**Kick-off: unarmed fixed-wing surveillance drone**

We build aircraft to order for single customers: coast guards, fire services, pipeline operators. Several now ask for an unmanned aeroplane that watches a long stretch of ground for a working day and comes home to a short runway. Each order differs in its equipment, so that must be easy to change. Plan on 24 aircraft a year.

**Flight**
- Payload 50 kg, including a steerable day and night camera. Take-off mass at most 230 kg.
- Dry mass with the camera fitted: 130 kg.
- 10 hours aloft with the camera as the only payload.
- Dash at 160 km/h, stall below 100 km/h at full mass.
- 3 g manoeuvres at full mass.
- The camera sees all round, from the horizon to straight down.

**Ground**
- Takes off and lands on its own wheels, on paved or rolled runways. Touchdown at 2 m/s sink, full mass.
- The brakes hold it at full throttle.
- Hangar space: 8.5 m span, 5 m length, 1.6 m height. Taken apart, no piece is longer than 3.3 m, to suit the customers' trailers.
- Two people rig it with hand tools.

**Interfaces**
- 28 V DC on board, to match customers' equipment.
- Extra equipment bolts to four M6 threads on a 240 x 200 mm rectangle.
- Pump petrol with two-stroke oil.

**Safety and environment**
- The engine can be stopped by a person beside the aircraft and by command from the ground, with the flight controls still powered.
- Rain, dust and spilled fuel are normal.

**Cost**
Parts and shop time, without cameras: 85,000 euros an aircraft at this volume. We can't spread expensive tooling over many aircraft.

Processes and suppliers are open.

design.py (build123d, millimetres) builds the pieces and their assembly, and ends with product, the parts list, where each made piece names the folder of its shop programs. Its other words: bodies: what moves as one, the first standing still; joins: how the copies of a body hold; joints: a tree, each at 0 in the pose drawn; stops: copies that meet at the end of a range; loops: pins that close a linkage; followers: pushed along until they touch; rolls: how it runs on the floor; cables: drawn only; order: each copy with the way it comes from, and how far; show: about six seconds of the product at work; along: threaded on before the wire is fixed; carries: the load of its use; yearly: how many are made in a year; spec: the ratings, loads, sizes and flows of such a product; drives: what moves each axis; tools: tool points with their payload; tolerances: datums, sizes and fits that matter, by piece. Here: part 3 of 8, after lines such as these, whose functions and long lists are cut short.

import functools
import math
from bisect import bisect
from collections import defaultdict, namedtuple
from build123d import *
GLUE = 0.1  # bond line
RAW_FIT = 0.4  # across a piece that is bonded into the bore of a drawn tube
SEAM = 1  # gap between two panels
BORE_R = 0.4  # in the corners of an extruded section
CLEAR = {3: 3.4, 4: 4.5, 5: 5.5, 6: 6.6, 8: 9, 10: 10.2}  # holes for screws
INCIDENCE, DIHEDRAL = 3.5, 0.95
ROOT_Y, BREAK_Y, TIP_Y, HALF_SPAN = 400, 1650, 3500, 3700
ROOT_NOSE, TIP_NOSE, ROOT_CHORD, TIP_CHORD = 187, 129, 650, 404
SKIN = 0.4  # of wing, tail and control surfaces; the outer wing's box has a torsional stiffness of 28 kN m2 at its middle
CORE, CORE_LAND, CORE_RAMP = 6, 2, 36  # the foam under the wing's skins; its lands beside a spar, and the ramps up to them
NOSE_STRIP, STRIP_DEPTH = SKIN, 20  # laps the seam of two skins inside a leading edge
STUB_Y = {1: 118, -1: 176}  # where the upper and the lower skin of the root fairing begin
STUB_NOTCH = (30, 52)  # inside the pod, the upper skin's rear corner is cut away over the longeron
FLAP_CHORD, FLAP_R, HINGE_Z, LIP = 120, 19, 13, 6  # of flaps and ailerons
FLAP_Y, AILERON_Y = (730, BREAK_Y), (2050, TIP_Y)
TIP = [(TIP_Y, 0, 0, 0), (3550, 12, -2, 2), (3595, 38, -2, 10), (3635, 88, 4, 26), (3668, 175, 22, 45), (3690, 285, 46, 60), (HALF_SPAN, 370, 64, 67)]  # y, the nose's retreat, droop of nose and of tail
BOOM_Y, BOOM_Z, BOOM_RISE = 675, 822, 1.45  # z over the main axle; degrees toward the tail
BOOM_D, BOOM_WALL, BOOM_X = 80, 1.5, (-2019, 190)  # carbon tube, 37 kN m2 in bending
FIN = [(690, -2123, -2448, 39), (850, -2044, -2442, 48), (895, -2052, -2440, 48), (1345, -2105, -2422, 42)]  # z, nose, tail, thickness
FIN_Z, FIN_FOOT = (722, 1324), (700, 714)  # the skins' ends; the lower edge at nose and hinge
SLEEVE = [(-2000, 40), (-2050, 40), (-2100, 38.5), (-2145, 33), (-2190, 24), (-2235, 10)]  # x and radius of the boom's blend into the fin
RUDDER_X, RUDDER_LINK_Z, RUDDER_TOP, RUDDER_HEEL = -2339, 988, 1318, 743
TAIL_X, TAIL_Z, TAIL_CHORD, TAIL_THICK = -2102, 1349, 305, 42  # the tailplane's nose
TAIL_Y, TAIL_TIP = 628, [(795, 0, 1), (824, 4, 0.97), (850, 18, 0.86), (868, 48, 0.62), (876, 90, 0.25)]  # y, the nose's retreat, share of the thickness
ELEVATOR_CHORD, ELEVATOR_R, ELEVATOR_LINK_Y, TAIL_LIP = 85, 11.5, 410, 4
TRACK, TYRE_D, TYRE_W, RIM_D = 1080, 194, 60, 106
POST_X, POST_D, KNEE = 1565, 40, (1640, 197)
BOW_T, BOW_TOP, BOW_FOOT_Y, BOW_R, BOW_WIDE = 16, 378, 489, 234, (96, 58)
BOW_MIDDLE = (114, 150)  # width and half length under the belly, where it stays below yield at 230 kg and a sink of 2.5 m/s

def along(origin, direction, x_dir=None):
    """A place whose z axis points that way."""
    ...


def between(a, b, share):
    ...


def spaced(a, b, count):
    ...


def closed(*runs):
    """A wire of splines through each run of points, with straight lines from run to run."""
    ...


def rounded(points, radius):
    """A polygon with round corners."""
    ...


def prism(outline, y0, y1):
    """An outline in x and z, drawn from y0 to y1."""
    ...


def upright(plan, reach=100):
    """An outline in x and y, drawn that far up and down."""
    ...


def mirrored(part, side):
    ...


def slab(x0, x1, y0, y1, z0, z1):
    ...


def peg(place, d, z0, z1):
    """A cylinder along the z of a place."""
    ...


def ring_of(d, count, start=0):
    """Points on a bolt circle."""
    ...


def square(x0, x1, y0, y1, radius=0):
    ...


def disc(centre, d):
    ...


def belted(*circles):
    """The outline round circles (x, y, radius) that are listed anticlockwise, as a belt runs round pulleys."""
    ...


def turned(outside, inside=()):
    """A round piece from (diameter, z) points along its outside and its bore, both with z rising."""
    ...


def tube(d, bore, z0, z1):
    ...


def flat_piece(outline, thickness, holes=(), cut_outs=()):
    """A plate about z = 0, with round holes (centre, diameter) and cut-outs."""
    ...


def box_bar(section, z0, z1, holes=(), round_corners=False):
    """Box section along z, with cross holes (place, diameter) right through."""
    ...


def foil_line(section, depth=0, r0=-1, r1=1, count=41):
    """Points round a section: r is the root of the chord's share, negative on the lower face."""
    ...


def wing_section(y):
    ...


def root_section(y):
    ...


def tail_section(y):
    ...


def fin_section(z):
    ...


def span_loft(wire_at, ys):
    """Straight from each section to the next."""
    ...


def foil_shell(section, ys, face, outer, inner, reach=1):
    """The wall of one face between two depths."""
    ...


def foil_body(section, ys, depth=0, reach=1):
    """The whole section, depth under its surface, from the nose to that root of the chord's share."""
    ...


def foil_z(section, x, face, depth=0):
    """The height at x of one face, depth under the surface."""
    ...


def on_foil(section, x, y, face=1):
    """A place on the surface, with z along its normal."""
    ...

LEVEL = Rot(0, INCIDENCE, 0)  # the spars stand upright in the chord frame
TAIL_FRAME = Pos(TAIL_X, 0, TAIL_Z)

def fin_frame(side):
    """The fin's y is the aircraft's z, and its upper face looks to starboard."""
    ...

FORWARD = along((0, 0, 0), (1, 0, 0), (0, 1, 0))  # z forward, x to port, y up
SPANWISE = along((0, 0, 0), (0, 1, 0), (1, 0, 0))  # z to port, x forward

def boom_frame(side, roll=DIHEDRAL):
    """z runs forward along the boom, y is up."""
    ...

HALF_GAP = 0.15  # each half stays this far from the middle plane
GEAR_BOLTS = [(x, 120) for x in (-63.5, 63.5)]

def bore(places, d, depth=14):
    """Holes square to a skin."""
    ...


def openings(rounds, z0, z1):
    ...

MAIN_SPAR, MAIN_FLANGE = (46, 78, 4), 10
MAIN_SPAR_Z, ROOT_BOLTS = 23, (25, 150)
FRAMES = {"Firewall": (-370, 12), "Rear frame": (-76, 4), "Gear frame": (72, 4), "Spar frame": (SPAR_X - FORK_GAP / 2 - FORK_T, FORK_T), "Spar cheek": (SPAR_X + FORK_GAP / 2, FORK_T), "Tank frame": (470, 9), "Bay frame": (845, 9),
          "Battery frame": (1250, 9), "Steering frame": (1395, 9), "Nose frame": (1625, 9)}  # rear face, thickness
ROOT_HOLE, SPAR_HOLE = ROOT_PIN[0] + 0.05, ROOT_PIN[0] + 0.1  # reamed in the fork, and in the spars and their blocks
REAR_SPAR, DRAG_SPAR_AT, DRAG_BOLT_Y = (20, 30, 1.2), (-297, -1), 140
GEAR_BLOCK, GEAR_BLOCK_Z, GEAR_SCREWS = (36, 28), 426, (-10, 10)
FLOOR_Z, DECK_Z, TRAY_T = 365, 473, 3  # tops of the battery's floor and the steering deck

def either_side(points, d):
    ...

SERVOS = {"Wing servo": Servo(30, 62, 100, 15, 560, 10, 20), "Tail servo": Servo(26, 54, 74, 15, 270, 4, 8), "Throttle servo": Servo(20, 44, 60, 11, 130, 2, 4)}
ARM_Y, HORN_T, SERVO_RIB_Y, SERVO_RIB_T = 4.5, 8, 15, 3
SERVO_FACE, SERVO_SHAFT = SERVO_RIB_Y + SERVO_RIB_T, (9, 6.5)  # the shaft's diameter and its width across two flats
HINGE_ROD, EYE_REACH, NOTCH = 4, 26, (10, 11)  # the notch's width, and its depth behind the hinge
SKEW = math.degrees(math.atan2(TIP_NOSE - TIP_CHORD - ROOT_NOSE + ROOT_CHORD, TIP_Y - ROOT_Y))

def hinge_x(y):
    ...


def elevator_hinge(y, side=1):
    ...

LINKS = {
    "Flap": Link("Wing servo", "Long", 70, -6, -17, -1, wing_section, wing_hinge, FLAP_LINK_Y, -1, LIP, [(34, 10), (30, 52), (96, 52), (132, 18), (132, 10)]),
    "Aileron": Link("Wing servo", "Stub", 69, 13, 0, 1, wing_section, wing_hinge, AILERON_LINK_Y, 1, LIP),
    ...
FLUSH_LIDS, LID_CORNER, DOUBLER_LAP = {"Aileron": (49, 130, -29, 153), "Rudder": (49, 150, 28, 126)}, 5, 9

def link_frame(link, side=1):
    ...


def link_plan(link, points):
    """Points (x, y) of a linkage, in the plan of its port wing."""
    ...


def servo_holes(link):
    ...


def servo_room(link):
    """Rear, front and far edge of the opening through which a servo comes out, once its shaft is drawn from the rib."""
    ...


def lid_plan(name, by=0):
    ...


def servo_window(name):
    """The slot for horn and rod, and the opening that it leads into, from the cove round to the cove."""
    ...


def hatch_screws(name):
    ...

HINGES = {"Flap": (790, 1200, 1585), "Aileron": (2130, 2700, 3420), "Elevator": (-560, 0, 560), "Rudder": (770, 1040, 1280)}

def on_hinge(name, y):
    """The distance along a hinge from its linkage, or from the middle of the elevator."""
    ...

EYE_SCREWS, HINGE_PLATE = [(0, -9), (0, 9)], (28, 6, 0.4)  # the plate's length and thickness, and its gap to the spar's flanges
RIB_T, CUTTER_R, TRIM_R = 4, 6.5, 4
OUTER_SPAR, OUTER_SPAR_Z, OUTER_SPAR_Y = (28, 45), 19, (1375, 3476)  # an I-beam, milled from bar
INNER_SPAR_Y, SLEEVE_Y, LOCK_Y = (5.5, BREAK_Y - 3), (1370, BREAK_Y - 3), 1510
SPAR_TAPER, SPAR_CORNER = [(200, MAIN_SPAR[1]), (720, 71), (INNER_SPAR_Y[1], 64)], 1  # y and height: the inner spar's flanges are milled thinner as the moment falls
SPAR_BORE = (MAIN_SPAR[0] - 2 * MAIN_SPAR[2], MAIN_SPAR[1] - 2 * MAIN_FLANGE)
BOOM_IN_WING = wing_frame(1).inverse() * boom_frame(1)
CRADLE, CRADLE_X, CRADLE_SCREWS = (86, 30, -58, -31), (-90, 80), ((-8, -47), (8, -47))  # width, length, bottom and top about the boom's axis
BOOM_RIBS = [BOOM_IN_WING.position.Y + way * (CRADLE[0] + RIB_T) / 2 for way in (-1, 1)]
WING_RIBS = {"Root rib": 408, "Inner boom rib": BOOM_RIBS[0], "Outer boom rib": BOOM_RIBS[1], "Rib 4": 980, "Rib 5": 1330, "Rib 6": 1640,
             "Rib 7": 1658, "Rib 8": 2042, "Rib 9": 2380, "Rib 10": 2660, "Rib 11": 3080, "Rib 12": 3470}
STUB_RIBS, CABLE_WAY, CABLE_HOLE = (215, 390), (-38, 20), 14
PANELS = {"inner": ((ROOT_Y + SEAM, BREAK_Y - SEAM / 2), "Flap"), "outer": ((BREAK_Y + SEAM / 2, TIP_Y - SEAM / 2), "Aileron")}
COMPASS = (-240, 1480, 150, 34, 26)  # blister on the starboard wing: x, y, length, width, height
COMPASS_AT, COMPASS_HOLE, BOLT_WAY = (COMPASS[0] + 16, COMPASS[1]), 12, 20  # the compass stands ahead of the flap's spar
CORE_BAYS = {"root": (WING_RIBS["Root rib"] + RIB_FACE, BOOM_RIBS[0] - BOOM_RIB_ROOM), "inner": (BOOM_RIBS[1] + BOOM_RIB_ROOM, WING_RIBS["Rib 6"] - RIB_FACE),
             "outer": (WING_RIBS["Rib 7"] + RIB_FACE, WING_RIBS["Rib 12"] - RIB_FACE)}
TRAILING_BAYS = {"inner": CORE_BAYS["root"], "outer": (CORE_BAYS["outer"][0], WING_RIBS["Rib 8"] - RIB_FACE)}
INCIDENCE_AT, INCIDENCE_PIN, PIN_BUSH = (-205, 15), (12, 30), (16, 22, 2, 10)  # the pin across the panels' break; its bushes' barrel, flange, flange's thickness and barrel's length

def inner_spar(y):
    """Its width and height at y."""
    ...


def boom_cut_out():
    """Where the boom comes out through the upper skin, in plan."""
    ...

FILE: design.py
def wing_plan(panel, face):
    """A skin's outline: its trailing edge, the cove for the surface, and the window for the servo."""
    (y0, y1), link = PANELS[panel][0], LINKS[PANELS[panel][1]]
    cove, y0, y1 = (FLAP_Y if panel == "inner" else AILERON_Y)[0], y0 - 25, y1 + 25
    lip = lambda y: (hinge_x(y) + LIP / math.cos(math.radians(SKEW)), y)
    tail = lambda y: (hinge_x(y) - FLAP_CHORD, y)
    return rounded([(260, y0), tail(y0), tail(cove), lip(cove), *(servo_window(PANELS[panel][1]) if face == link.face else ()), lip(y1), (260, y1)], TRIM_R)


def skin_holes(panel, face, side):
    """For the lid's screws, the bolts of boom and outer panel, and the compass's lead."""
    holes = []
    if (panel, face) == ("inner", -1):
        holes += [(place, CLEAR[4]) for place in hatch_screws("Flap")]
        points = [(BOOM_IN_WING * Pos(0, CRADLE[2] - 8, x)).position for x in CRADLE_X] + [(LEVEL * Pos(0, LOCK_Y, -20)).position]
        holes += [(on_foil(wing_section, p.X, p.Y, -1), BOLT_WAY) for p in points]
    if (panel, face, side) == ("inner", 1, -1):
        holes.append((on_foil(wing_section, *COMPASS_AT), COMPASS_HOLE))
    return holes


def skin_trim(plan, span, face):
    """What a skin keeps: its plan between two stations, on one side of the chord plane."""
    return Pos(0, 0, face * HALF_GAP) * Solid.extrude((plan & square(-3000, 1000, *span)).faces()[0], (0, 0, face * 100))


def make_wing_skin(panel, face, side):
    y0, y1 = span = PANELS[panel][0]
    with BuildPart() as skin:
        add(foil_shell(wing_section, (y0 - 10, y1 + 10), face, 0, SKIN, 1.005))
        add(skin_trim(wing_plan(panel, face), span, face), mode=Mode.INTERSECT)
        if (panel, face) == ("inner", 1):
            add(Solid.extrude(boom_cut_out(), (0, 0, 100)), mode=Mode.SUBTRACT)
        for place, d in skin_holes(panel, face, side):
            add(bore([place], d, 5), mode=Mode.SUBTRACT)
    return mirrored(skin.part, side)


def stub_span(face):
    half = (ROOT_Y - SEAM - STUB_Y[face]) / 2
    return -half, half


def stub_plan(face):
    (y0, y1), tail, (deep, wide) = stub_span(face), ROOT_NOSE - ROOT_CHORD, STUB_NOTCH
    corner = [(tail + deep, y0 - 25), (tail + deep, y0 + wide), (tail, y0 + wide)] if face > 0 else [(tail, y0 - 25)]
    return rounded([(260, y0 - 25), *corner, (tail, y1 + 25), (260, y1 + 25)], CUTTER_R)


def make_stub_skin(face, side=1):
    with BuildPart() as skin:
        add(foil_shell(root_section, (-160, 160), face, 0, SKIN, 1.005))
        add(skin_trim(stub_plan(face), stub_span(face), face), mode=Mode.INTERSECT)
    return mirrored(skin.part, side)


NOSE_STRIPS = {"inner": (wing_section, PANELS["inner"][0]), "outer": (wing_section, (PANELS["outer"][0][0], TIP_Y - 18)), "fairing": (root_section, (205, ROOT_Y - SEAM)),
               "tail": (tail_section, (18 - TAIL_Y, TAIL_Y - 18)), "fin": (fin_section, (FIN[2][0] + 20, FIN_Z[1] - 12))}


def strip_frame(name, side=1):
    """y runs along the leading edge, from the strip's inner end."""
    section, (y0, y1) = NOSE_STRIPS[name]
    return Pos(section(y0)[0], side * y0) * Rot(0, 0, side * math.degrees(math.atan2(section(y0)[0] - section(y1)[0], y1 - y0)))


def strip_line(name, y, depth, reach=0.36):
    return [Vector(x, y, z) for x, z in foil_line(NOSE_STRIPS[name][0](y), SKIN + GLUE + depth, -reach, reach, 21)]


def make_nose_strip(name, side=1):
    y0, y1 = NOSE_STRIPS[name][1]
    with BuildPart() as strip:
        add(strip_frame(name).inverse() * span_loft(lambda y: closed(strip_line(name, y, 0), strip_line(name, y, NOSE_STRIP)[::-1]), (y0 - 10, y1 + 10)))
        add(slab(-STRIP_DEPTH, 1, 3, y1 - y0 - 3, -60, 60), mode=Mode.INTERSECT)
    return mirrored(strip.part, side)


def core_land(bay, face, y, rear):
    """Front and rear end of the flat on which the foam is bonded to the main or the rear spar."""
    spar, z = (OUTER_SPAR, OUTER_SPAR_Z) if bay == "outer" else (inner_spar(y), MAIN_SPAR_Z)
    middle = LEVEL * Pos(0, y, z)
    if rear:
        spar, middle = REAR_SPAR, LEVEL * Pos(DRAG_SPAR_AT[0], y, DRAG_SPAR_AT[1]) if bay == "root" else Pos(hinge_x(y) + EYE_REACH + REAR_SPAR[0] / 2, y, HINGE_Z)
    return [(middle * Pos(x, 0, face * (spar[1] / 2 + GLUE))).position for x in (spar[0] / 2 + CORE_LAND, -spar[0] / 2 - CORE_LAND * (not rear))]


def under_wing_skin(face, y, xs, foam=0):
    return [Vector(x, y, foil_z(wing_section(y), x, face, SKIN + GLUE) - face * foam) for x in xs]


def core_lines(bay, face, y):
    """The foam's section from nose to tail: the edge under the skin, and the edges of its hollow side."""
    (a, b), (c, d), front = core_land(bay, face, y, False), core_land(bay, face, y, True), wing_section(y)[0] - STRIP_DEPTH - 1
    nose, middle = (Edge.make_spline(under_wing_skin(face, y, spaced(x0, x1, 7), CORE)) for x0, x1 in ((front, a.X + CORE_RAMP), (b.X - CORE_RAMP, c.X + CORE_RAMP)))
    main, rear = Edge.make_line(a, b), Edge.make_line(c, d)
    ramp = lambda m, n: Edge.make_bezier(m @ 1, m @ 1 + (m % 1) * CORE_RAMP / 2.5, n @ 0 - (n % 0) * CORE_RAMP / 2.5, n @ 0)
    outer = Edge.make_spline(under_wing_skin(face, y, [between(front, d.X, t**1.5) for t in spaced(0, 1, 17)]))
    return outer, [nose, ramp(nose, main), main, ramp(main, middle), middle, ramp(middle, rear), rear]


def core_body(lines, span):
    """Straight from one end of a bay to the other."""

    def wire(y):
        outer, inner = lines(y)
        return Wire([outer, Edge.make_line(outer @ 1, inner[-1] @ 1), *inner, Edge.make_line(inner[0] @ 0, outer @ 0)])

    return Solid.make_loft([wire(y) for y in span], ruled=True)


def servo_recess(link, x0, y0, y1, ahead=13):
    front = servo_room(link)[1] + ahead
    return rounded(link_plan(link, [(x0, y0), (front, y0), (front, y1), (x0, y1)]), CUTTER_R)


def core_cuts(bay, face, side):
    """In plan: the notch for the servo's lid or for its rib, the round holes, and the pocket behind the servo with the height of its floor."""
    if bay == "root":
        return [], [], []
    link = LINKS[PANELS[bay][1]]
    rear, _, end = servo_room(link)
    holes = [(0, LOCK_Y)] * ((bay, face) == ("inner", -1)) + [COMPASS_AT] * ((bay, face, side) == ("inner", 1, -1))
    if face == link.face:
        lap = DOUBLER_LAP * (bay == "outer")
        return [servo_recess(link, 0, -32 - lap, end + 22 + lap, 13 + lap)], holes, []
    floor = HINGE_Z + link.face * link.rise + face * (SERVOS[link.servo].thick / 2 + 1)
    return [servo_recess(link, 0, SERVO_RIB_Y - 6, SERVO_FACE + 6)], holes, [(servo_recess(link, rear, -16, end), floor)] * (bay == "inner")


def make_wing_core(bay, face, side):
    """With its skin it is a sandwich, which the two spars close to a box."""
    notches, holes, pockets = core_cuts(bay, face, side)
    with BuildPart() as core:
        add(core_body(lambda y: core_lines(bay, face, y), CORE_BAYS[bay]))
        for plan, floor in [*((notch, face * 100) for notch in notches), *pockets]:
            add(Pos(0, 0, floor) * Solid.extrude(plan, (0, 0, -face * 200)), mode=Mode.SUBTRACT)
        for at in holes:
            add(peg(Pos(*at), BOLT_WAY + 4, -100, 100), mode=Mode.SUBTRACT)
    return mirrored(core.part, side)


def trailing_lines(panel, y):
    nose, chord = wing_section(y)[:2]
    xs = spaced(DRAG_SPAR_AT[0] - REAR_SPAR[0] / 2 - 2 if panel == "inner" else hinge_x(y) - 1.5 * HINGE_ROD, nose - 0.99 * chord, 7)
    return Edge.make_spline(under_wing_skin(1, y, xs)), [Edge.make_spline(under_wing_skin(-1, y, xs))]


def make_trailing_core(panel, side):
    """A wedge of foam that joins the two skins where the trailing edge is fixed."""
    with BuildPart() as core:
        add(core_body(lambda y: trailing_lines(panel, y), TRAILING_BAYS[panel]))
    return mirrored(core.part, side)


def rib_outline(section, skin, end, strip=True):
    """The room inside the skins, from the nose or its strip back to x = end."""
    return Face(closed([Vector(*p) for p in foil_line(section, skin + GLUE, -0.985, 0.985)])) & square(end, section[0] - (STRIP_DEPTH + 1) * strip, -100, 100)


def spar_hole(spar, x, z, play=0.15):
    centre = (LEVEL * Pos(x, 0, z)).position
    return Pos(centre.X, centre.Z) * Rot(0, 0, -INCIDENCE) * square(-spar[0] / 2 - play, spar[0] / 2 + play, -spar[1] / 2 - play, spar[1] / 2 + play)


def lightening(section, xs, limit, web=13):
    """Round holes on the camber line that stay ahead of x = limit."""
    holes = [((x, (foil_z(section, x, 1) + foil_z(section, x, -1)) / 2), round(foil_z(section, x, 1) - foil_z(section, x, -1) - 2 * web)) for x in xs if x > limit]
    return [(centre, d) for centre, d in holes if centre[0] - d / 2 > limit]


def make_half_rib(name):
    y = WING_RIBS[name]
    bay, rear = "inner" if y < BREAK_Y else "outer", hinge_x(y) + (EYE_REACH + REAR_SPAR[0]) / math.cos(math.radians(SKEW)) + 0.15
    upper, lower = ([Pos(0, 0, -face * GLUE) * edge for edge in core_lines(bay, face, y)[1][2:]] for face in (1, -1))
    room = Face(Wire([*upper, Edge.make_line(upper[-1] @ 1, lower[-1] @ 1), *lower, Edge.make_line(lower[0] @ 0, upper[0] @ 0)]))
    spar = spar_hole(inner_spar(y), 0, MAIN_SPAR_Z) if bay == "inner" else spar_hole(OUTER_SPAR, 0, OUTER_SPAR_Z)
    holes = [(CABLE_WAY, CABLE_HOLE), *lightening(wing_section(y), (-88, -172), rear + 20, CORE + 11)]
    return flat_piece(square(rear, 0, -100, 100) & Plane.XZ.offset(-y).to_local_coords(room), RIB_T, holes, [spar])


def make_closing_rib():
    """Ends the fixed trailing edge beside the aileron, whose hinge rod is drawn out through it."""
    y = WING_RIBS["Rib 8"]
    section = wing_section(y)
    outline = rib_outline(section, SKIN, section[0] - 0.965 * section[1]) & square(-1000, hinge_x(y) + EYE_REACH - GLUE, -100, 100)
    return flat_piece(outline, RIB_T, [((hinge_x(y), HINGE_Z), 2 * HINGE_ROD)])


def make_wing_rib(name):
    y = WING_RIBS[name]
    section, rear_face = wing_section(y), hinge_x(y) + EYE_REACH
    fixed_edge = y < FLAP_Y[0] or BREAK_Y < y < AILERON_Y[0]
    cut_outs = [spar_hole(inner_spar(y), 0, MAIN_SPAR_Z) if y < BREAK_Y else spar_hole(OUTER_SPAR, 0, OUTER_SPAR_Z)]
    if y < BOOM_Y:
        cut_outs.append(spar_hole(REAR_SPAR, *DRAG_SPAR_AT))
    else:
        cut_outs.append(square(rear_face - (0.3 if fixed_edge else 9), rear_face + REAR_SPAR[0] + 0.3, HINGE_Z - REAR_SPAR[1] / 2 - 0.15, HINGE_Z + REAR_SPAR[1] / 2 + 0.15))
    boom, at_break = y in BOOM_RIBS, abs(y - BREAK_Y) < 20
    holes = [(CABLE_WAY, CABLE_HOLE), *lightening(section, (section[0] * 0.52, -88, *(() if at_break else (-240,) if boom else (-172, -245))), rear_face + 40)]
    if at_break:
        holes.append((INCIDENCE_AT, PIN_BUSH[0] + 2 * GLUE))
    if BREAK_Y < y < AILERON_Y[0]:
        holes.append(((hinge_x(y), HINGE_Z), 2 * HINGE_ROD))  # the aileron's hinge rod is drawn out this way
    if boom:
        holes += [(tuple((BOOM_IN_WING * Pos(0, up, x + dx)).position)[::2], CLEAR[5]) for x in CRADLE_X for dx, up in CRADLE_SCREWS]
    return flat_piece(rib_outline(section, SKIN, section[0] - 0.95 * section[1] if fixed_edge else rear_face + 1), RIB_T, holes, cut_outs)


def make_pin_bush():
    barrel, flange, t, length = PIN_BUSH
    return turned([(barrel, -length), (barrel, 0), (flange, 0), (flange, t)], [(INCIDENCE_PIN[0] + 1, -length), (INCIDENCE_PIN[0] + 0.04, 0.5 - length), (INCIDENCE_PIN[0] + 0.04, t)])


def make_stub_rib():
    section = root_section(0)
    cut_outs = [spar_hole(MAIN_SPAR, 0, MAIN_SPAR_Z - 1.5, 3), spar_hole(REAR_SPAR, DRAG_SPAR_AT[0], DRAG_SPAR_AT[1] - 1.5, 3)]
    return flat_piece(rib_outline(section, SKIN, section[0] - 0.95 * section[1]), RIB_T, [((CABLE_WAY[0] - 2, CABLE_WAY[1]), CABLE_HOLE), *lightening(section, (97, -92, -172, -245), -280)], cut_outs)


def on_servo_rib(name, place):
    """Where a line along the span, through that place, meets a servo's rib."""
    link = LINKS[name]
    (_, y), = link_plan(link, [(place.position.X - hinge_x(link.y), SERVO_RIB_Y + SERVO_RIB_T / 2)])
    return tuple((link_frame(link).inverse() * Pos(0, y) * place).position)[::2]


def servo_rib_way(name):
    return on_servo_rib(name, Pos(CABLE_WAY[0], 0, CABLE_WAY[1])), CABLE_HOLE


def make_servo_rib(name):
    """Square to the hinge. The rear spar runs through it and its tongue lies between the main spar's flanges, so the servo's load goes into both spars by bearing."""
    link, (w, h, wall) = LINKS[name], REAR_SPAR
    xs = spaced(FLAP_R + 2, link.reach + 58, 6)
    plan = link_plan(link, [(x, SERVO_RIB_Y + SERVO_RIB_T / 2) for x in xs])
    depth = lambda face: (SKIN + GLUE) * (2 if name in FLUSH_LIDS and face == link.face else 1)
    upper, lower = ([Vector(x, link.face * (foil_z(wing_section(y), at, face, depth(face)) - HINGE_Z)) for x, (at, y) in zip(xs, plan)] for face in (link.face, -link.face))
    spar, z = ("Inner spar", MAIN_SPAR_Z) if link.y < BREAK_Y else ("Outer spar", OUTER_SPAR_Z)
    (pocket, pockets), rear = WEB_POCKETS[spar], -SPARS[spar][0][0] / 2
    half = next(height for y0, y1, height in pockets if y0 < link.y < y1) / 2 - GLUE
    tongue = [on_servo_rib(name, LEVEL * Pos(x, 0, z + way * link.face * half)) for x, way in ((rear - 4, -1), (rear + pocket - 0.25, -1), (rear + pocket - 0.25, 1), (rear - 4, 1))]
    beam = rounded([(xs[-2], link.rise - 16), *tongue, (xs[-2], link.rise + 16)], 0)
    (way_x, way_z), _ = way = servo_rib_way(name)
    lighter = [((x, between(link.rise, way_z, (x - xs[-1]) / (way_x - xs[-1]))), 24) for x in range(round(way_x) - 28, round(xs[-1]) + 12, -32)]
    slot = square(EYE_REACH - 0.15, EYE_REACH + w + 0.15, -h / 2 - 0.15, h / 2 + 0.15, wall + BORE_R)
    return flat_piece(Face(closed(lower, upper[::-1])) + beam, SERVO_RIB_T, [*servo_holes(link), way, *lighter], [slot])


def chordwise(z, d):
    return along((0, 0, z), (1, 0, 0)), d


LOCK = along((0, 0, LOCK_Y), (0, 1, 0))

LOCK_SCREW, LOCK_POCKET = 6, (10.4, 8.5)  # pins the outer panel from below; its lock nut lies in a pocket of the sleeve
SPARS = {"Inner spar": (MAIN_SPAR, INNER_SPAR_Y, [chordwise(y, SPAR_HOLE) for y in ROOT_BOLTS]),
         "Outer spar": (OUTER_SPAR, OUTER_SPAR_Y, [(LOCK, LOCK_SCREW + 0.2)]),
         "Drag spar": ((*REAR_SPAR[:2], 2), (DRAG_BOLT_Y - 25, BOOM_RIBS[0] + RIB_T / 2), [chordwise(DRAG_BOLT_Y, CLEAR[8])])}
TAIL_SPAR, TAIL_TUBE = (15, 20, 1.2), (25, 1)
SPAR_BLOCKS = {"Root block": ((SPAR_BORE[0] - RAW_FIT, SPAR_BORE[1] - 1, 20), SPAR_HOLE), "Drag block": ((16 - RAW_FIT, 25, 30), CLEAR[8])}  # size and hole; the bolt sets it while the glue cures
SPAR_LEAD_IN, POCKET_R = 2, 6.5
WEB_POCKETS = {"Inner spar": (2.6, [(*span, 52) for span in ((190, 395), (420, 620), (645, 705), (735, 970), (990, 1320), (1340, 1610))]),
               "Outer spar": (13.2, [(1379, 1500, 36), (1520, 1644, 36), (1660, 1850, 36), (1854, 2040, 38), (2044, 2378, 40), (2382, 2658, 42), (2662, 3078, 42), (3082, 3468, 42)])}  # depth; span and height of each
SLEEVE_SIZE, SLEEVE_WINDOWS = [size - 0.3 for size in SPAR_BORE], [(1410, 1490), (1530, 1610)]  # its sides are open between the ends and the lock screw
for name, section, ends in (("Flap", REAR_SPAR, (BOOM_RIBS[1] - 2, BREAK_Y - 6)), ("Aileron", REAR_SPAR, (BREAK_Y + 7, WING_RIBS["Rib 12"] + 6)), ("Elevator", TAIL_SPAR, (-612, 612)), ("Rudder", TAIL_SPAR, (FIN_Z[0] + 14, FIN_Z[1] - 1))):
    SPARS[f"{name} spar"] = (section, [round(on_hinge(name, y)) for y in ends], [])


def web_pockets(name):
    return [square(-height / 2, height / 2, y0, y1, POCKET_R) for y0, y1, height in WEB_POCKETS[name][1]]


def inner_spar_section():
    (w, h, _), (a, b) = MAIN_SPAR, SPAR_BORE
    return (square(-w / 2, w / 2, -h / 2, h / 2, SPAR_CORNER) - square(-a / 2, a / 2, -b / 2, b / 2, 2 * BORE_R)).faces()[0]


def make_main_spar(name):
    """The inner spar is a box with tapered flanges; the outer one is a solid bar that its pockets make an I-beam."""
    (w, h, *_), (start, end), holes = SPARS[name]
    with BuildPart() as spar:
        with BuildSketch(Plane.XY.offset(start)):
            add(inner_spar_section() if name == "Inner spar" else square(-w / 2, w / 2, -h / 2, h / 2))
        extrude(amount=end - start)
        for way in (1, -1):
            extrude(Plane.YZ.offset(way * w / 2) * Sketch(web_pockets(name)), amount=WEB_POCKETS[name][0], dir=(-way, 0, 0), mode=Mode.SUBTRACT)
        if name == "Inner spar":
            for way in (1, -1):
                with BuildSketch(Plane.YZ):
                    add(rounded([*((way * height / 2, y) for y, height in SPAR_TAPER), (way * h, end), (way * h, SPAR_TAPER[0][0])], 0))
                extrude(amount=w, both=True, mode=Mode.SUBTRACT)
                add(prism(rounded([(way * (w / 2 - SPAR_LEAD_IN), start), (way * w / 2, start), (way * w / 2, start + SPAR_LEAD_IN)], 0), -h, h), mode=Mode.SUBTRACT)
            add(peg(LOCK, LOCK_SCREW + 0.2, 0, h), mode=Mode.SUBTRACT)
        add([peg(place, d, -h, h) for place, d in holes], mode=Mode.SUBTRACT)
    return spar.part


def bracket_screws(name):
    """In a rear spar's rear wall."""
    surface = name.split()[0]
    return [along((-SPARS[name][0][0] / 2, 0, on_hinge(surface, y) + by), (-1, 0, 0)) for y in HINGES.get(surface, ()) for _, by in EYE_SCREWS]


def make_spar(name):
    section, ends, holes = SPARS[name]
    with BuildPart() as spar:
        add(box_bar(section, *ends, holes, round_corners=True))
        for place in bracket_screws(name):
            add(peg(place, CLEAR[4], -2 * section[2], 1), mode=Mode.SUBTRACT)
    return spar.part


def make_spar_block(name):
    """Takes a bolt's load inside a spar, and keeps the bolt from crushing it."""
    size, bolt = SPAR_BLOCKS[name]
    with BuildPart() as block:
        Box(*size)
        add(peg(*chordwise(0, bolt), -size[0], size[0]), mode=Mode.SUBTRACT)
    return block.part


def make_spar_sleeve():
    """Fills the inner spar's end round the outer spar; y points down."""
    with BuildPart() as sleeve:
        with BuildSketch(Plane.XY.offset(SLEEVE_Y[0])):
            RectangleRounded(*SLEEVE_SIZE, 1)
            with Locations((0, MAIN_SPAR_Z - OUTER_SPAR_Z)):
                Rectangle(OUTER_SPAR[0] + 0.5, OUTER_SPAR[1] + 0.5, mode=Mode.SUBTRACT)
        extrude(amount=SLEEVE_Y[1] - SLEEVE_Y[0])
        chamfer(sleeve.faces().sort_by(Axis.Z)[-1].inner_wires()[0].edges(), 1)
        with BuildSketch(Plane.YZ):
            add([Pos(MAIN_SPAR_Z - OUTER_SPAR_Z, 0) * square(-20, 20, *span, POCKET_R) for span in SLEEVE_WINDOWS])
        extrude(amount=SLEEVE_SIZE[0], both=True, mode=Mode.SUBTRACT)
        add(peg(LOCK, CLEAR[LOCK_SCREW], -40, 40), mode=Mode.SUBTRACT)
        with BuildSketch(Plane(LOCK).offset(-SLEEVE_SIZE[1] / 2)):
            RegularPolygon(LOCK_POCKET[0] / 2, 6, major_radius=False)
        extrude(amount=LOCK_POCKET[1], mode=Mode.SUBTRACT)
    return sleeve.part


def cradle_outline():
    return square(-CRADLE[0] / 2, CRADLE[0] / 2, *CRADLE[2:]) - disc((0, 0), BOOM_D)


CRADLE_THREAD, CRADLE_HOLES = 14, either_side([(17, -48)], 12)
CRADLE_THREADS = [along((way * CRADLE[0] / 2, up, z), (way, 0, 0)) for way in (1, -1) for z, up in CRADLE_SCREWS]


def make_boom_cradle():
    with BuildPart() as cradle:
        add(flat_piece(cradle_outline(), CRADLE[1], CRADLE_HOLES))
        add([peg(SPANWISE, CLEAR[8], CRADLE[2], CRADLE[3]), *(peg(place, 5, -CRADLE_THREAD, 0) for place in CRADLE_THREADS)], mode=Mode.SUBTRACT)
    return cradle.part


TIP_WALL, WING_TIP_WALL, TIP_LIP, TIP_NEST = 1.2, 2, 15, Rot(0, 65, 0)  # the tip lies slanted in the printer's chamber
WING_LAMP, LAMP_D = along((6, 3648, 2), (1, -0.42, 0.1), (0.42, 1, 0)), 40


def make_lamp(d, seat=False):
    """A drop along z, its blunt end forward; or its seat, which is open toward x."""
    drop = belted((0, 0, d / 2 + GLUE * seat), (0, -1.9 * d, 0.15 * d + GLUE * seat))
    with BuildPart() as lamp:
        with BuildSketch(Plane.YZ):
            add(drop)
            Rectangle(2 * d, 8 * d, align=(Align.MIN, Align.CENTER), mode=Mode.INTERSECT)
        revolve(axis=Axis.Z, revolution_arc=180 if seat else 360)
        if seat:
            extrude(Plane.YZ * drop, amount=d, dir=(1, 0, 0))
    return lamp.part


def wing_tip_body(rows, depth=0, reach=1):
    nose, chord, thick, camber, edge = wing_section(TIP_Y)

    def wire(y, back, front_droop, rear_droop):
        share = 1 - back / chord
        points = foil_line((nose - back, chord - back, thick * share, camber * share, edge), depth, -reach, reach, 25)
        return closed([Vector(x, y, z - between(front_droop, rear_droop, (nose - back - x) / (chord - back))) for x, z in points])

    return Solid.make_loft([wire(*row) for row in rows])


def tip_lip(section, y, skin, reach, wall):
    """The spigot of a tip inside the skins, and the window through it."""
    return foil_body(section, (y - TIP_LIP, y + 1), skin + GLUE, reach), foil_body(section, (y - TIP_LIP - 1, y + 6), skin + GLUE + wall, reach - 0.01)


def make_wing_tip(side):
    lip, window = tip_lip(wing_section, TIP_Y, SKIN, 0.76, WING_TIP_WALL)
    room = wing_tip_body([(TIP_Y + 2, *TIP[0][1:]), *((y, back + by, *droop) for (y, back, *droop), by in zip(TIP[1:5], (1, 2, 4, 10)))], WING_TIP_WALL, 0.93)
    with BuildPart() as tip:
        add(wing_tip_body(TIP))
        add(room - WING_LAMP * make_lamp(LAMP_D + 4), mode=Mode.SUBTRACT)
        add(lip)
        add(window, mode=Mode.SUBTRACT)
        add(WING_LAMP * make_lamp(LAMP_D, True), mode=Mode.SUBTRACT)
        add(peg(Pos(WING_LAMP.position) * SPANWISE, 10, -50, 0), mode=Mode.SUBTRACT)
    with BuildPart() as nested:
        add(TIP_NEST * mirrored(tip.part, side))
    return nested.part


COMPASS_FRAME = on_foil(wing_section, *COMPASS[:2])


def make_compass_blister():
    _, y, length, width, height = COMPASS

    def dome(by):
        with BuildPart() as body:
            with BuildSketch(Plane.XZ):
                with Locations((0, -8)):
                    Ellipse(length / 2 + 2 - by, height + 8 - by)
            extrude(amount=width / 2 - by, both=True)
        return COMPASS_FRAME * body.part

    with BuildPart() as blister:
        add(dome(0))
        add([dome(2), foil_body(wing_section, (y - 60, y + 60), -0.15)], mode=Mode.SUBTRACT)
        add(COMPASS_FRAME * slab(-100, 100, -30, 30, -8, 50), mode=Mode.INTERSECT)
    return mirrored(blister.part, -1)


# ---------------------------------------------------------------- Booms and tail
BOOM_BORE = BOOM_D - 2 * BOOM_WALL
BOOM_HOLES = [*((along((0, -BOOM_D / 2, x), (0, -1, 0)), CLEAR[8]) for x in CRADLE_X), *((along((way * BOOM_D / 2, 0, 148), (way, 0, 0)), 25) for way in (1, -1))]
BOOM_RING = [(BOOM_BORE - 2, -11), (BOOM_BORE - RAW_FIT, -10), (BOOM_BORE - RAW_FIT, 10), (BOOM_BORE - 2, 11)], [(60, -11), (60, 11)]  # its screw sets and clocks it while the glue cures
RING_THREAD = along((0, -BOOM_D / 2, 0), (0, -1, 0))
BOOM_PLUG = ([(34, -2188), (58, -2140), (BOOM_BORE - 1, -2062), (BOOM_BORE - 1, -2020), (BOOM_BORE - RAW_FIT, -2019), (BOOM_BORE - RAW_FIT, -1971), (BOOM_BORE - 1.5, -1970)],
             [(0, -2188), (0, -2150), (44, -2150), (44, -2145), (54, -2138), (BOOM_BORE - 4, -2060), (BOOM_BORE - 4, -1970)])
PLUG_PIN, PLUG_PINS = (4, 8), {side: along((side * BOOM_D / 2, 0, -2000), (side, 0, 0)) for side in (1, -1)}  # sets the fin upright, from the boom's outboard side; the inboard hole vents the boom
BOOM_HOLES += [(place, PLUG_PIN[0] + GLUE) for place in PLUG_PINS.values()]
PLUG_PIN_HOLES = [Rot(0, 0, side * DIHEDRAL) * place for side, place in PLUG_PINS.items()]
FIN_SPAR_X, FIN_CABLE_X, TAIL_CABLE_X, TAIL_BOLTS_X, TAIL_SPAR_X = -2168, -2126, -2236, (-2202, -2275), -58
FIN_SPAR_Z, FIN_RIB_Z, FIN_TOP_T, TAIL_RIB_Y = (858, FIN_Z[1]), (790, 1150), 10, (150, 600)
BOOM_IN_FIN = fin_frame(1).inverse() * boom_frame(1, 0)
PLUG_HOLES = [(BOOM_IN_FIN.inverse() * along((x, BOOM_Z - x * math.tan(math.radians(BOOM_RISE)), 0), (0, 1, 0)), d, start) for x, d, start in ((FIN_SPAR_X, TAIL_TUBE[0] + 2 * GLUE, -40), (FIN_CABLE_X, 16, 0))]
TAIL_LAMP, TAIL_LAMP_D = along((-108, 872, -2), (1, 0, 0), (0, 1, 0)), 26


def make_boom():
    with BuildPart() as boom:
        add(tube(BOOM_D, BOOM_BORE, *BOOM_X))
        add([peg(place, d, -8, 2) for place, d in BOOM_HOLES], mode=Mode.SUBTRACT)
    return boom.part


def make_boom_ring():
    """Takes the thread of a cradle's screw inside the boom."""
    with BuildPart() as ring:
        add(turned(*BOOM_RING))
        add(peg(RING_THREAD, 8, -14, 0), mode=Mode.SUBTRACT)
    return ring.part


def make_boom_plug():
    """Carries the fin's spar on the boom's end."""
    with BuildPart() as plug:
        add(turned(*BOOM_PLUG))
        add([peg(place, d, start, 45) for place, d, start in PLUG_HOLES] + [peg(place, PLUG_PIN[0] + GLUE, -8, 0) for place in PLUG_PIN_HOLES], mode=Mode.SUBTRACT)
    return plug.part


def fin_body(depth=0):
    """The fin with the boom's blend, depth under the surface."""
    with BuildPart() as sleeve:
        with BuildSketch(Plane.XZ):
            points = [Vector(r - depth, x) for x, r in SLEEVE]
            add(Face(closed([Vector(0, points[-1].Y)], points[:0:-1], points[:1], [Vector(0, points[0].Y)])))
        revolve(axis=Axis.Z)
    return foil_body(fin_section, [row[0] for row in FIN], depth, 0.93) + BOOM_IN_FIN * Rot(0, 0, -90) * sleeve.part


def fin_plan(face):
    cove, front = RUDDER_X + TAIL_LIP, BOOM_X[0] - 1.5
    return rounded([(front, 680), (cove, 680), *(servo_window("Rudder") if face > 0 else ()), (cove, 1360), (front, 1360)], TRIM_R)


def make_fin_skin(face):
    with BuildPart() as skin:
        add(fin_body() & skin_trim(fin_plan(face), (FIN_Z[0], FIN_Z[1] - 0.3), face))
        add(fin_body(SKIN), mode=Mode.SUBTRACT)
        if face > 0:
            add(upright(lid_plan("Rudder", SEAM / 2)), mode=Mode.SUBTRACT)
    return skin.part


def tail_rib(section, hinge, thickness, holes, strip=True):
    rear_face = hinge + EYE_REACH
    fork = square(rear_face - 9, rear_face + TAIL_SPAR[0] + 0.1, -TAIL_SPAR[1] / 2 - 0.1, TAIL_SPAR[1] / 2 + 0.1)
    return flat_piece(rib_outline(section, SKIN, rear_face + 1, strip), thickness, holes, [fork])


def shifted(holes, x):
    return [((at[0] + x, at[1]), d) for at, d in holes]


FIN_SERVO_Z = RUDDER_LINK_Z - SERVO_RIB_Y - SERVO_RIB_T / 2
FIN_RIBS = {"Fin lower rib": (FIN_RIB_Z[0], RIB_T), "Fin servo rib": (FIN_SERVO_Z, SERVO_RIB_T), "Fin upper rib": (FIN_RIB_Z[1], RIB_T), "Fin top rib": (FIN_Z[1] - FIN_TOP_T / 2, FIN_TOP_T)}


def make_fin_rib(name):
    z, thickness = FIN_RIBS[name]
    spar = ((FIN_SPAR_X, 0), TAIL_TUBE[0] + GLUE)
    holes = {"Fin lower rib": [((x, 0), 22) for x in (-2130, -2180, -2230)], "Fin servo rib": [spar, ((FIN_CABLE_X, 0), CABLE_HOLE), *shifted(servo_holes(LINKS["Rudder"]), RUDDER_X)],
             "Fin upper rib": [spar, ((FIN_CABLE_X, 0), 18), ((TAIL_CABLE_X, 0), 20)], "Fin top rib": [spar, ((TAIL_CABLE_X, 0), 22), ((FIN_SPAR_X + 30, 0), 18), *(((x, 0), 6) for x in TAIL_BOLTS_X)]}[name]
    return tail_rib(fin_section(z + math.copysign(thickness / 2, z - 870)), RUDDER_X, thickness, holes, FIN[2][0] < z < NOSE_STRIPS["fin"][1][1])


def make_fin_spar():
    return tube(TAIL_TUBE[0], TAIL_TUBE[0] - 2 * TAIL_TUBE[1], *FIN_SPAR_Z)


def make_fin_foot():
    """Closes the fin below the skins, along its slanted lower edge."""
    top, rear = FIN_Z[0] - GLUE, RUDDER_X + TAIL_LIP + 9
    with BuildPart() as foot:
        add(foil_body(fin_section, (692, top)))
        with BuildSketch():
            add(rounded([(-2080, FIN_FOOT[0] - 2), (-2080, 740), (rear, 740), (rear, FIN_FOOT[1])], 0))
        extrude(amount=40, both=True, mode=Mode.INTERSECT)
        add(foil_body(lambda z: fin_section(top), (top - 2, top + 12), SKIN + GLUE, 0.76))
        add(foil_body(lambda z: fin_section(top), (top - 5, top + 13), SKIN + GLUE + TIP_WALL + 1, 0.75), mode=Mode.SUBTRACT)
    return foot.part


TAIL_SPAN = (SEAM / 2 - TAIL_Y, TAIL_Y - SEAM / 2)


def tail_plan(face):
    cove, window = ELEVATOR_CHORD - TAIL_CHORD + TAIL_LIP, servo_window("Elevator") * (face > 0)
    return rounded([(40, -700), (cove, -700), *((x, -y) for x, y in window[::-1]), *window, (cove, 700), (40, 700)], CUTTER_R)


def tail_screws():
    return [on_foil(tail_section, place.position.X, side * place.position.Y) for side in (1, -1) for place in hatch_screws("Elevator")]


def make_tail_skin(face):
    with BuildPart() as skin:
        add(foil_shell(tail_section, (-640, 640), face, 0, SKIN, 0.9))
        add(skin_trim(tail_plan(face), TAIL_SPAN, face), mode=Mode.INTERSECT)
        for place in tail_screws() * (face > 0):
            add(bore([place], CLEAR[4], 4), mode=Mode.SUBTRACT)
    return skin.part


def make_tail_rib(servo):
    hinge = ELEVATOR_CHORD - TAIL_CHORD
    holes = shifted(servo_holes(LINKS["Elevator"]), hinge) if servo else [((TAIL_CABLE_X - TAIL_X, 0), 20), ((-98, 0), 22)]
    return tail_rib(tail_section(0), hinge, SERVO_RIB_T if servo else RIB_T, [((TAIL_SPAR_X, 0), TAIL_TUBE[0] + GLUE), *holes])


TAIL_FORMERS_Y, TAIL_FORMER_T = (50, 242, 335), 20  # of foam; they hold the skins between the ribs


def make_tail_former():
    return tail_rib(tail_section(0), ELEVATOR_CHORD - TAIL_CHORD, TAIL_FORMER_T, [((TAIL_SPAR_X, 0), TAIL_TUBE[0] + GLUE)])


TAIL_SPAR_HALF, TAIL_BOLT_SEAT, TAIL_SLEEVE_D, TAIL_WASHER = 694, 5, 10, (18, 1.6)  # the washer spans the sleeve and the shoulder round it


def make_tail_spar():
    return tube(TAIL_TUBE[0], TAIL_TUBE[0] - 2 * TAIL_TUBE[1], -TAIL_SPAR_HALF, TAIL_SPAR_HALF)


def make_tail_tip(side):
    """The tailplane's end, with the pad that stands on the fin."""
    wire = lambda y, back, share, depth, reach: closed([Vector(x, y, z) for x, z in foil_line((-back, TAIL_CHORD - back, TAIL_THICK * share, 0, 2), depth, -reach, reach, 25)])
    lip, window = tip_lip(tail_section, TAIL_Y, SKIN, 0.75, TIP_WALL + 0.4)
    in_tail, seat, cable = TAIL_FRAME.inverse() * fin_frame(1), FIN_Z[1] - TAIL_Z, TAIL_CABLE_X - TAIL_X
    pad = in_tail * foil_body(lambda z: fin_section(FIN_Z[1]), (FIN_Z[1], TAIL_Z - 1), 0, 0.84) & slab(-230, -8, 600, 750, -50, 50)
    pad_room = in_tail * foil_body(lambda z: fin_section(FIN_Z[1]), (FIN_Z[1] + 3, TAIL_Z), 2, 0.8) & slab(-200, -16, 600, 750, -50, 50)
    room = Solid.make_loft([wire(y, back, share, TIP_WALL, 0.95) for y, back, share in [(TAIL_Y + 2.5, 0, 1), *TAIL_TIP[:3], (865, 46, 0.66)]], ruled=True)
    posts = [slab(-186, -40, BOOM_Y + 6, BOOM_Y + 12, -50, 50), peg(Pos(TAIL_SPAR_X, 0, 0) * SPANWISE, TAIL_TUBE[0] + 6, BOOM_Y - 8, BOOM_Y + 19), *(peg(Pos(x - TAIL_X, BOOM_Y), TAIL_WASHER[0] + 6, -50, 50) for x in TAIL_BOLTS_X)]
    with BuildPart() as tip:
        add(Solid.make_loft([wire(y, 0, 1, 0, 1) for y in (TAIL_Y, TAIL_TIP[0][0])], ruled=True))
        add(Solid.make_loft([wire(*row, 0, 1) for row in TAIL_TIP]))
        add(pad)
        add(room - posts - TAIL_LAMP * make_lamp(TAIL_LAMP_D + 4), mode=Mode.SUBTRACT)
        add(pad_room - posts, mode=Mode.SUBTRACT)
        add(lip)
        add(window, mode=Mode.SUBTRACT)
        add(peg(Pos(TAIL_SPAR_X, 0, 0) * SPANWISE, TAIL_TUBE[0] + 0.3, 620, TAIL_SPAR_HALF + 10), mode=Mode.SUBTRACT)
        for x in TAIL_BOLTS_X:
            add(Pos(x - TAIL_X, BOOM_Y) * turned([(TAIL_SLEEVE_D + 0.2, -40), (TAIL_SLEEVE_D + 0.2, TAIL_BOLT_SEAT), (TAIL_WASHER[0] + 1, TAIL_BOLT_SEAT), (TAIL_WASHER[0] + 1, 40)]), mode=Mode.SUBTRACT)
        add(slab(cable - 8, cable + 8, 640, 866, -8, 9) + slab(cable - 8, cable + 8, BOOM_Y - 15, BOOM_Y + 6, seat - 1, 0), mode=Mode.SUBTRACT)
        add(peg(elevator_hinge(0) * SPANWISE, HINGE_ROD + 0.6, TAIL_Y - TIP_LIP, TAIL_TIP[-1][0] + 1), mode=Mode.SUBTRACT)  # the elevator's hinge rod is pushed out this way
        add(TAIL_LAMP * make_lamp(TAIL_LAMP_D, True), mode=Mode.SUBTRACT)
    return mirrored(tip.part, side)


def servo_flats(play=0.02):
    return disc((0, 0), SERVO_SHAFT[0] + 4 * play) & square(-SERVO_SHAFT[1] / 2 - play, SERVO_SHAFT[1] / 2 + play, -9, 9)


def make_servo_arm(length):
    return flat_piece(belted((0, 0, 12), (0, length, 6)), HORN_T, [((0, length), 4)], [servo_flats()])


# ---------------------------------------------------------------- Main gear
AXLE_Z, AXLE_D, BRAKE_SCREW = TYRE_D / 2, 17, 24
BEND_Y, BEND_Z, BOW_END = BOW_FOOT_Y - BOW_R, BOW_TOP - BOW_T - BOW_R, 0.5 * BOW_WIDE[1]
STRAP_T, STRAP_W, STRAP_CROWN = 8, 30, (6, 1.6)  # the leaf rocks on the upper strap's crown: its width and height
CLAMP_W, CLAMP_PAD, CLAMP_SQUEEZE = 24, (110, 12, 5), 0.8  # the lower strap holds it up on a rubber pad, which gives as it rocks
GEAR_SPACER_D, SPIGOT_D, SPIGOT_HOLE, SPIGOT_BORE = 16, 12, 12.2, 8.4  # the screws clamp the spacers, and not the leaf
BOW_EAR = (9, 0.4, 8, 6)  # an ear outboard of each spigot locates the leaf sideways: its height, gap, width and root radius
STRAP_HALF_LENGTH, CLAMP_TOP = GEAR_BOLTS[1][0] + 11, BOW_TOP - BOW_T - CLAMP_PAD[2] + CLAMP_SQUEEZE
GEAR_BLOCK_HALF, GEAR_BLOCK_HOLES, GEAR_BLOCK_HOLE_D, GEAR_BLOCK_THREAD = FRAMES["Gear frame"][0], (-28, 0, 28), 24, 15
GEAR_BLOCK_ENDS = [along((way * GEAR_BLOCK_HALF, y, 0), (way, 0, 0)) for way in (1, -1) for y in GEAR_SCREWS]
GEAR_SPACER_Z = (BOW_TOP + STRAP_T, GEAR_BLOCK_Z - GEAR_BLOCK[1] / 2)
LEG_FACE = BOW_FOOT_Y + BOW_T - TRACK / 2  # a wheel's z runs outward from the middle of its tyre
BEAD_D, BEAD_GRIP, BEAD_HALF, RIM_T, BRAKE_D, BRAKE_Z = 96, 2, 22, 3, 80, (-30, -10)
VALVE_D, VALVE_Z, VALVE_WAY, VALVE_ANGLE, WHEEL_PCD = 7, 3, 9, 30, 64  # the inner tube's bent valve comes out through a hole of the wheel
WHEEL_BEARING, WHEEL_BOLTS, WHEEL_HOLES, WHEEL_HOLE_D = (AXLE_D, 40, 12), ring_of(WHEEL_PCD, 6), ring_of(WHEEL_PCD, 6, VALVE_ANGLE), 16
BEARINGS_Z, WHEEL_SEAT = BRAKE_Z[1], WHEEL_BEARING[1] - 0.02
BETWEEN_BEARINGS = (BEARINGS_Z + WHEEL_BEARING[2], BEAD_HALF - WHEEL_BEARING[2])
HUB = ([(RIM_D, -BEAD_HALF - RIM_T), (RIM_D, -BEAD_HALF), (BEAD_D, -BEAD_HALF), (BEAD_D, BEAD_HALF - 1), (BEAD_D - 2, BEAD_HALF)],
       [(BRAKE_D + 10, -BEAD_HALF - RIM_T), (BRAKE_D + 10, BEARINGS_Z), (41, BEARINGS_Z), (WHEEL_SEAT, BEARINGS_Z + 0.5), (WHEEL_SEAT, BETWEEN_BEARINGS[0]), *((35, z) for z in BETWEEN_BEARINGS),
        (WHEEL_SEAT, BETWEEN_BEARINGS[1]), (WHEEL_SEAT, BEAD_HALF - 0.5), (41, BEAD_HALF)])
BEARING_SPACER = [[(d, z) for z in BETWEEN_BEARINGS] for d in (22, AXLE_D + 0.2)]
AXLE = [(AXLE_D - 1, LEG_FACE - BOW_T + 0.5), (AXLE_D - 0.02, LEG_FACE - BOW_T + 1), (AXLE_D - 0.02, BEAD_HALF), (22, BEAD_HALF), (22, BEAD_HALF + 3.5), (20, BEAD_HALF + 4.5)]
DRUM_WALL, DRUM_WEB, DRUM_BOSS, BRAKE_PORT = 3.5, 2.5, (9, 5.5), (34, 8)  # the shoes lie inside the drum, on the back plate; hose and bleed screw stand beside the leg
AXLE_THREAD = 22


def bow_holes():
    return [(along((0, side * BOW_FOOT_Y, AXLE_Z + rise), (0, side, 0)), d) for side in (1, -1) for rise, d in ((0, AXLE_D), (BRAKE_SCREW, CLEAR[8]))]


def bow_plan(*legs):
    """The leaf between its bends, and on to those (half width, y) when it lies flat."""
    (height, gap, width, root), half = BOW_EAR, BOW_MIDDLE[0] / 2
    ear = GEAR_BOLTS[0][1] + SPIGOT_D / 2 + gap
    edge = [(half, ear), (half + height, ear), (half + height, ear + width), (half, BOW_MIDDLE[1]), (BOW_WIDE[0] / 2, BEND_Y), *legs]
    right = [(x, -y) for x, y in edge[::-1]] + edge
    plan = rounded(right + [(-x, y) for x, y in right[::-1]], 0)
    return plan.fillet_2d(root, [v for v in plan.vertices() if abs(abs(v.X) - half) < 0.01])


def make_gear_bow():
    """One leaf from wheel to wheel; it tapers through each bend."""

    def width_at(angle):
        half = between(*BOW_WIDE, angle / 90) / 2
        return Pos(0, BEND_Y, BEND_Z) * Rot(-angle, 0, 0) * Wire.make_polygon([(x, 0, r) for x, r in ((-half, BOW_R - 5), (half, BOW_R - 5), (half, BOW_R + BOW_T + 5), (-half, BOW_R + BOW_T + 5))])

    with BuildPart() as bend:
        with BuildSketch(Plane.YZ):
            with Locations((BEND_Y, BEND_Z)):
                Circle(BOW_R + BOW_T)
                Circle(BOW_R, mode=Mode.SUBTRACT)
        extrude(amount=BOW_WIDE[0], both=True)
        add(Solid.make_loft([width_at(angle) for angle in spaced(0, 90, 10)]), mode=Mode.INTERSECT)
    with BuildPart() as bow:
        add(bend.part)
        add(prism(square(-BOW_END, BOW_END, AXLE_Z, BEND_Z) + disc((0, AXLE_Z), 2 * BOW_END), BOW_FOOT_Y, BOW_FOOT_Y + BOW_T))
        mirror(about=Plane.XZ)
        extrude(Plane.XY.offset(BOW_TOP) * bow_plan(), amount=-BOW_T)
        add([peg(place, d, -1, BOW_T + 1) for place, d in bow_holes()], mode=Mode.SUBTRACT)
    return bow.part


def strap_section():
    (crown, rise), half, top = STRAP_CROWN, STRAP_W / 2, STRAP_T / 2
    return [(-half, -top), (half, -top), (half, top - rise), (crown / 2, top), (-crown / 2, top), (-half, top - rise)]


def make_gear_strap():
    with BuildPart() as strap:
        with BuildSketch(Plane.YZ):
            add(rounded(strap_section(), 0))
        extrude(amount=STRAP_HALF_LENGTH, both=True)
        with Locations([(x, 0) for x, _ in GEAR_BOLTS]):
            Hole(SPIGOT_HOLE / 2)
    return strap.part


def make_gear_clamp():
    return flat_piece(square(-STRAP_HALF_LENGTH, STRAP_HALF_LENGTH, -CLAMP_W / 2, CLAMP_W / 2), STRAP_T, [((x, 0), SPIGOT_BORE) for x, _ in GEAR_BOLTS])


def make_gear_pad():
    length, width, thickness = CLAMP_PAD
    return flat_piece(square(-length / 2, length / 2, -width / 2, width / 2, 3), thickness)


GEAR_SPACER = [(SPIGOT_D - 1, CLAMP_TOP), (SPIGOT_D, CLAMP_TOP + 0.5), (SPIGOT_D, GEAR_SPACER_Z[0]), *((GEAR_SPACER_D, z) for z in GEAR_SPACER_Z)]


def make_gear_spacer():
    """The upper strap lies against its shoulder, and the lower one against its end."""
    return turned(GEAR_SPACER, [(SPIGOT_BORE, CLAMP_TOP), (SPIGOT_BORE, GEAR_SPACER_Z[1])])


def make_gear_block():
    with BuildPart() as block:
        Box(2 * GEAR_BLOCK_HALF, *GEAR_BLOCK)
        with Locations([(x, 0) for x, _ in GEAR_BOLTS]):
            Hole(4)
        with Locations([(x, 0) for x in GEAR_BLOCK_HOLES]):
            Hole(GEAR_BLOCK_HOLE_D / 2)
        add([peg(place, 6, -GEAR_BLOCK_THREAD, 0) for place in GEAR_BLOCK_ENDS], mode=Mode.SUBTRACT)
    return block.part


def wheel_holes():
    return [*((at, CLEAR[5]) for at in WHEEL_BOLTS), *((at, WHEEL_HOLE_D) for at in WHEEL_HOLES)]


def make_wheel_hub():
    with BuildPart() as hub:
        add(turned(*HUB))
        add(openings(wheel_holes(), BRAKE_Z[1] - 1, BEAD_HALF + 1), mode=Mode.SUBTRACT)
        add(Rot(0, 0, VALVE_ANGLE) * slab(WHEEL_PCD / 2, RIM_D / 2, -VALVE_WAY / 2, VALVE_WAY / 2, VALVE_Z - VALVE_WAY / 2, BEAD_HALF), mode=Mode.SUBTRACT)
    return hub.part


def make_bearing_spacer():
    return turned(*BEARING_SPACER)


def make_wheel_rim():
    return flat_piece(disc((0, 0), RIM_D), RIM_T, [((0, 0), 30), *wheel_holes()])


def make_main_axle():
    with BuildPart() as axle:
        add(turned(AXLE))
        add(peg(Pos(0, 0, AXLE[0][1]), 8, 0, AXLE_THREAD), mode=Mode.SUBTRACT)
    return axle.part


def tyre(d, width, rim, bead, bead_half):
    with BuildPart() as part:
        with BuildSketch(Plane.XZ):
            add(square(rim / 2, d / 2, -width / 2, width / 2, 0.36 * width) + square(bead / 2, rim / 2 + width / 4, -bead_half, bead_half))
            with Locations([(d / 2, z * width / 8) for z in (-1, 1)]):
                Rectangle(4, 2, mode=Mode.SUBTRACT)
        revolve(axis=Axis.Z)
    return part.part


def make_main_tyre():
    """Tyre, inner tube and valve."""
    elbow = Rot(0, 0, VALVE_ANGLE) * Pos(WHEEL_PCD / 2, 0, VALVE_Z)
    with BuildPart() as part:
        add(tyre(TYRE_D, TYRE_W, RIM_D, BEAD_D - BEAD_GRIP, BEAD_HALF))
        add([peg(elbow * FORWARD, VALVE_D - 1, 0, (BEAD_D - WHEEL_PCD) / 2 + 2), peg(elbow, VALVE_D, -VALVE_D / 2, BEAD_HALF + RIM_T - VALVE_Z)])
    return part.part


def make_brake_body():
    """Back plate, shoes and wheel cylinder."""
    (mouth, hub), shoes, (port, boss) = BRAKE_Z, BRAKE_Z[1] - DRUM_BOSS[1] - 0.8, BRAKE_PORT
    plate = BRAKE_D + 2 * DRUM_WALL
    with BuildPart() as body:
        add(turned([(plate, LEG_FACE), (plate, mouth - 0.5), (BRAKE_D - 0.5, mouth - 0.5), (BRAKE_D - 0.5, shoes), (22, shoes), (22, hub)], [(AXLE_D + 0.05, LEG_FACE), (AXLE_D + 0.05, hub)]))
        add(openings([((way * port, 0), boss) for way in (1, -1)], LEG_FACE - 5, LEG_FACE))
        add(peg(Pos(0, BRAKE_SCREW, LEG_FACE), 8, 0, 14), mode=Mode.SUBTRACT)
    return body.part


def make_brake_drum():
    """The wheel's screws hold it on the hub."""
    (mouth, hub), (boss, height) = BRAKE_Z, DRUM_BOSS
    with BuildPart() as drum:
        add(turned([(BRAKE_D + 2 * DRUM_WALL, z) for z in BRAKE_Z], [(BRAKE_D, mouth), (BRAKE_D, hub - DRUM_WEB), (42, hub - DRUM_WEB), (42, hub)]))
        add(openings([(at, boss) for at in WHEEL_BOLTS], hub - height, hub))
        add(openings([(at, 5) for at in WHEEL_BOLTS], *BRAKE_Z), mode=Mode.SUBTRACT)
    return drum.part


# ---------------------------------------------------------------- Nose gear
THIN_BEARING, RING_STEP = (POST_D, 52, 7), (44, 48)  # the faces that the inner and the outer ring stand on
SEAT, JOURNAL = THIN_BEARING[1] - 0.02, POST_D - 0.03  # the outer rings are pressed in; the inner rings slide on, and are clamped or bonded
POST_BEARING = (POST_D, 62, 12)  # angular contact; it takes the landing load
HEADSET_Z, CROWN_Z, CROWN_T, HEAD_Z = (334, DECK_Z), 288, 5, 270
LEG_BEAM, HEADSET_BOSS = (86, 28, 12), 72  # under the floor, from the headset's boss to both nose longerons: its width in the middle and at the ends, and its thickness
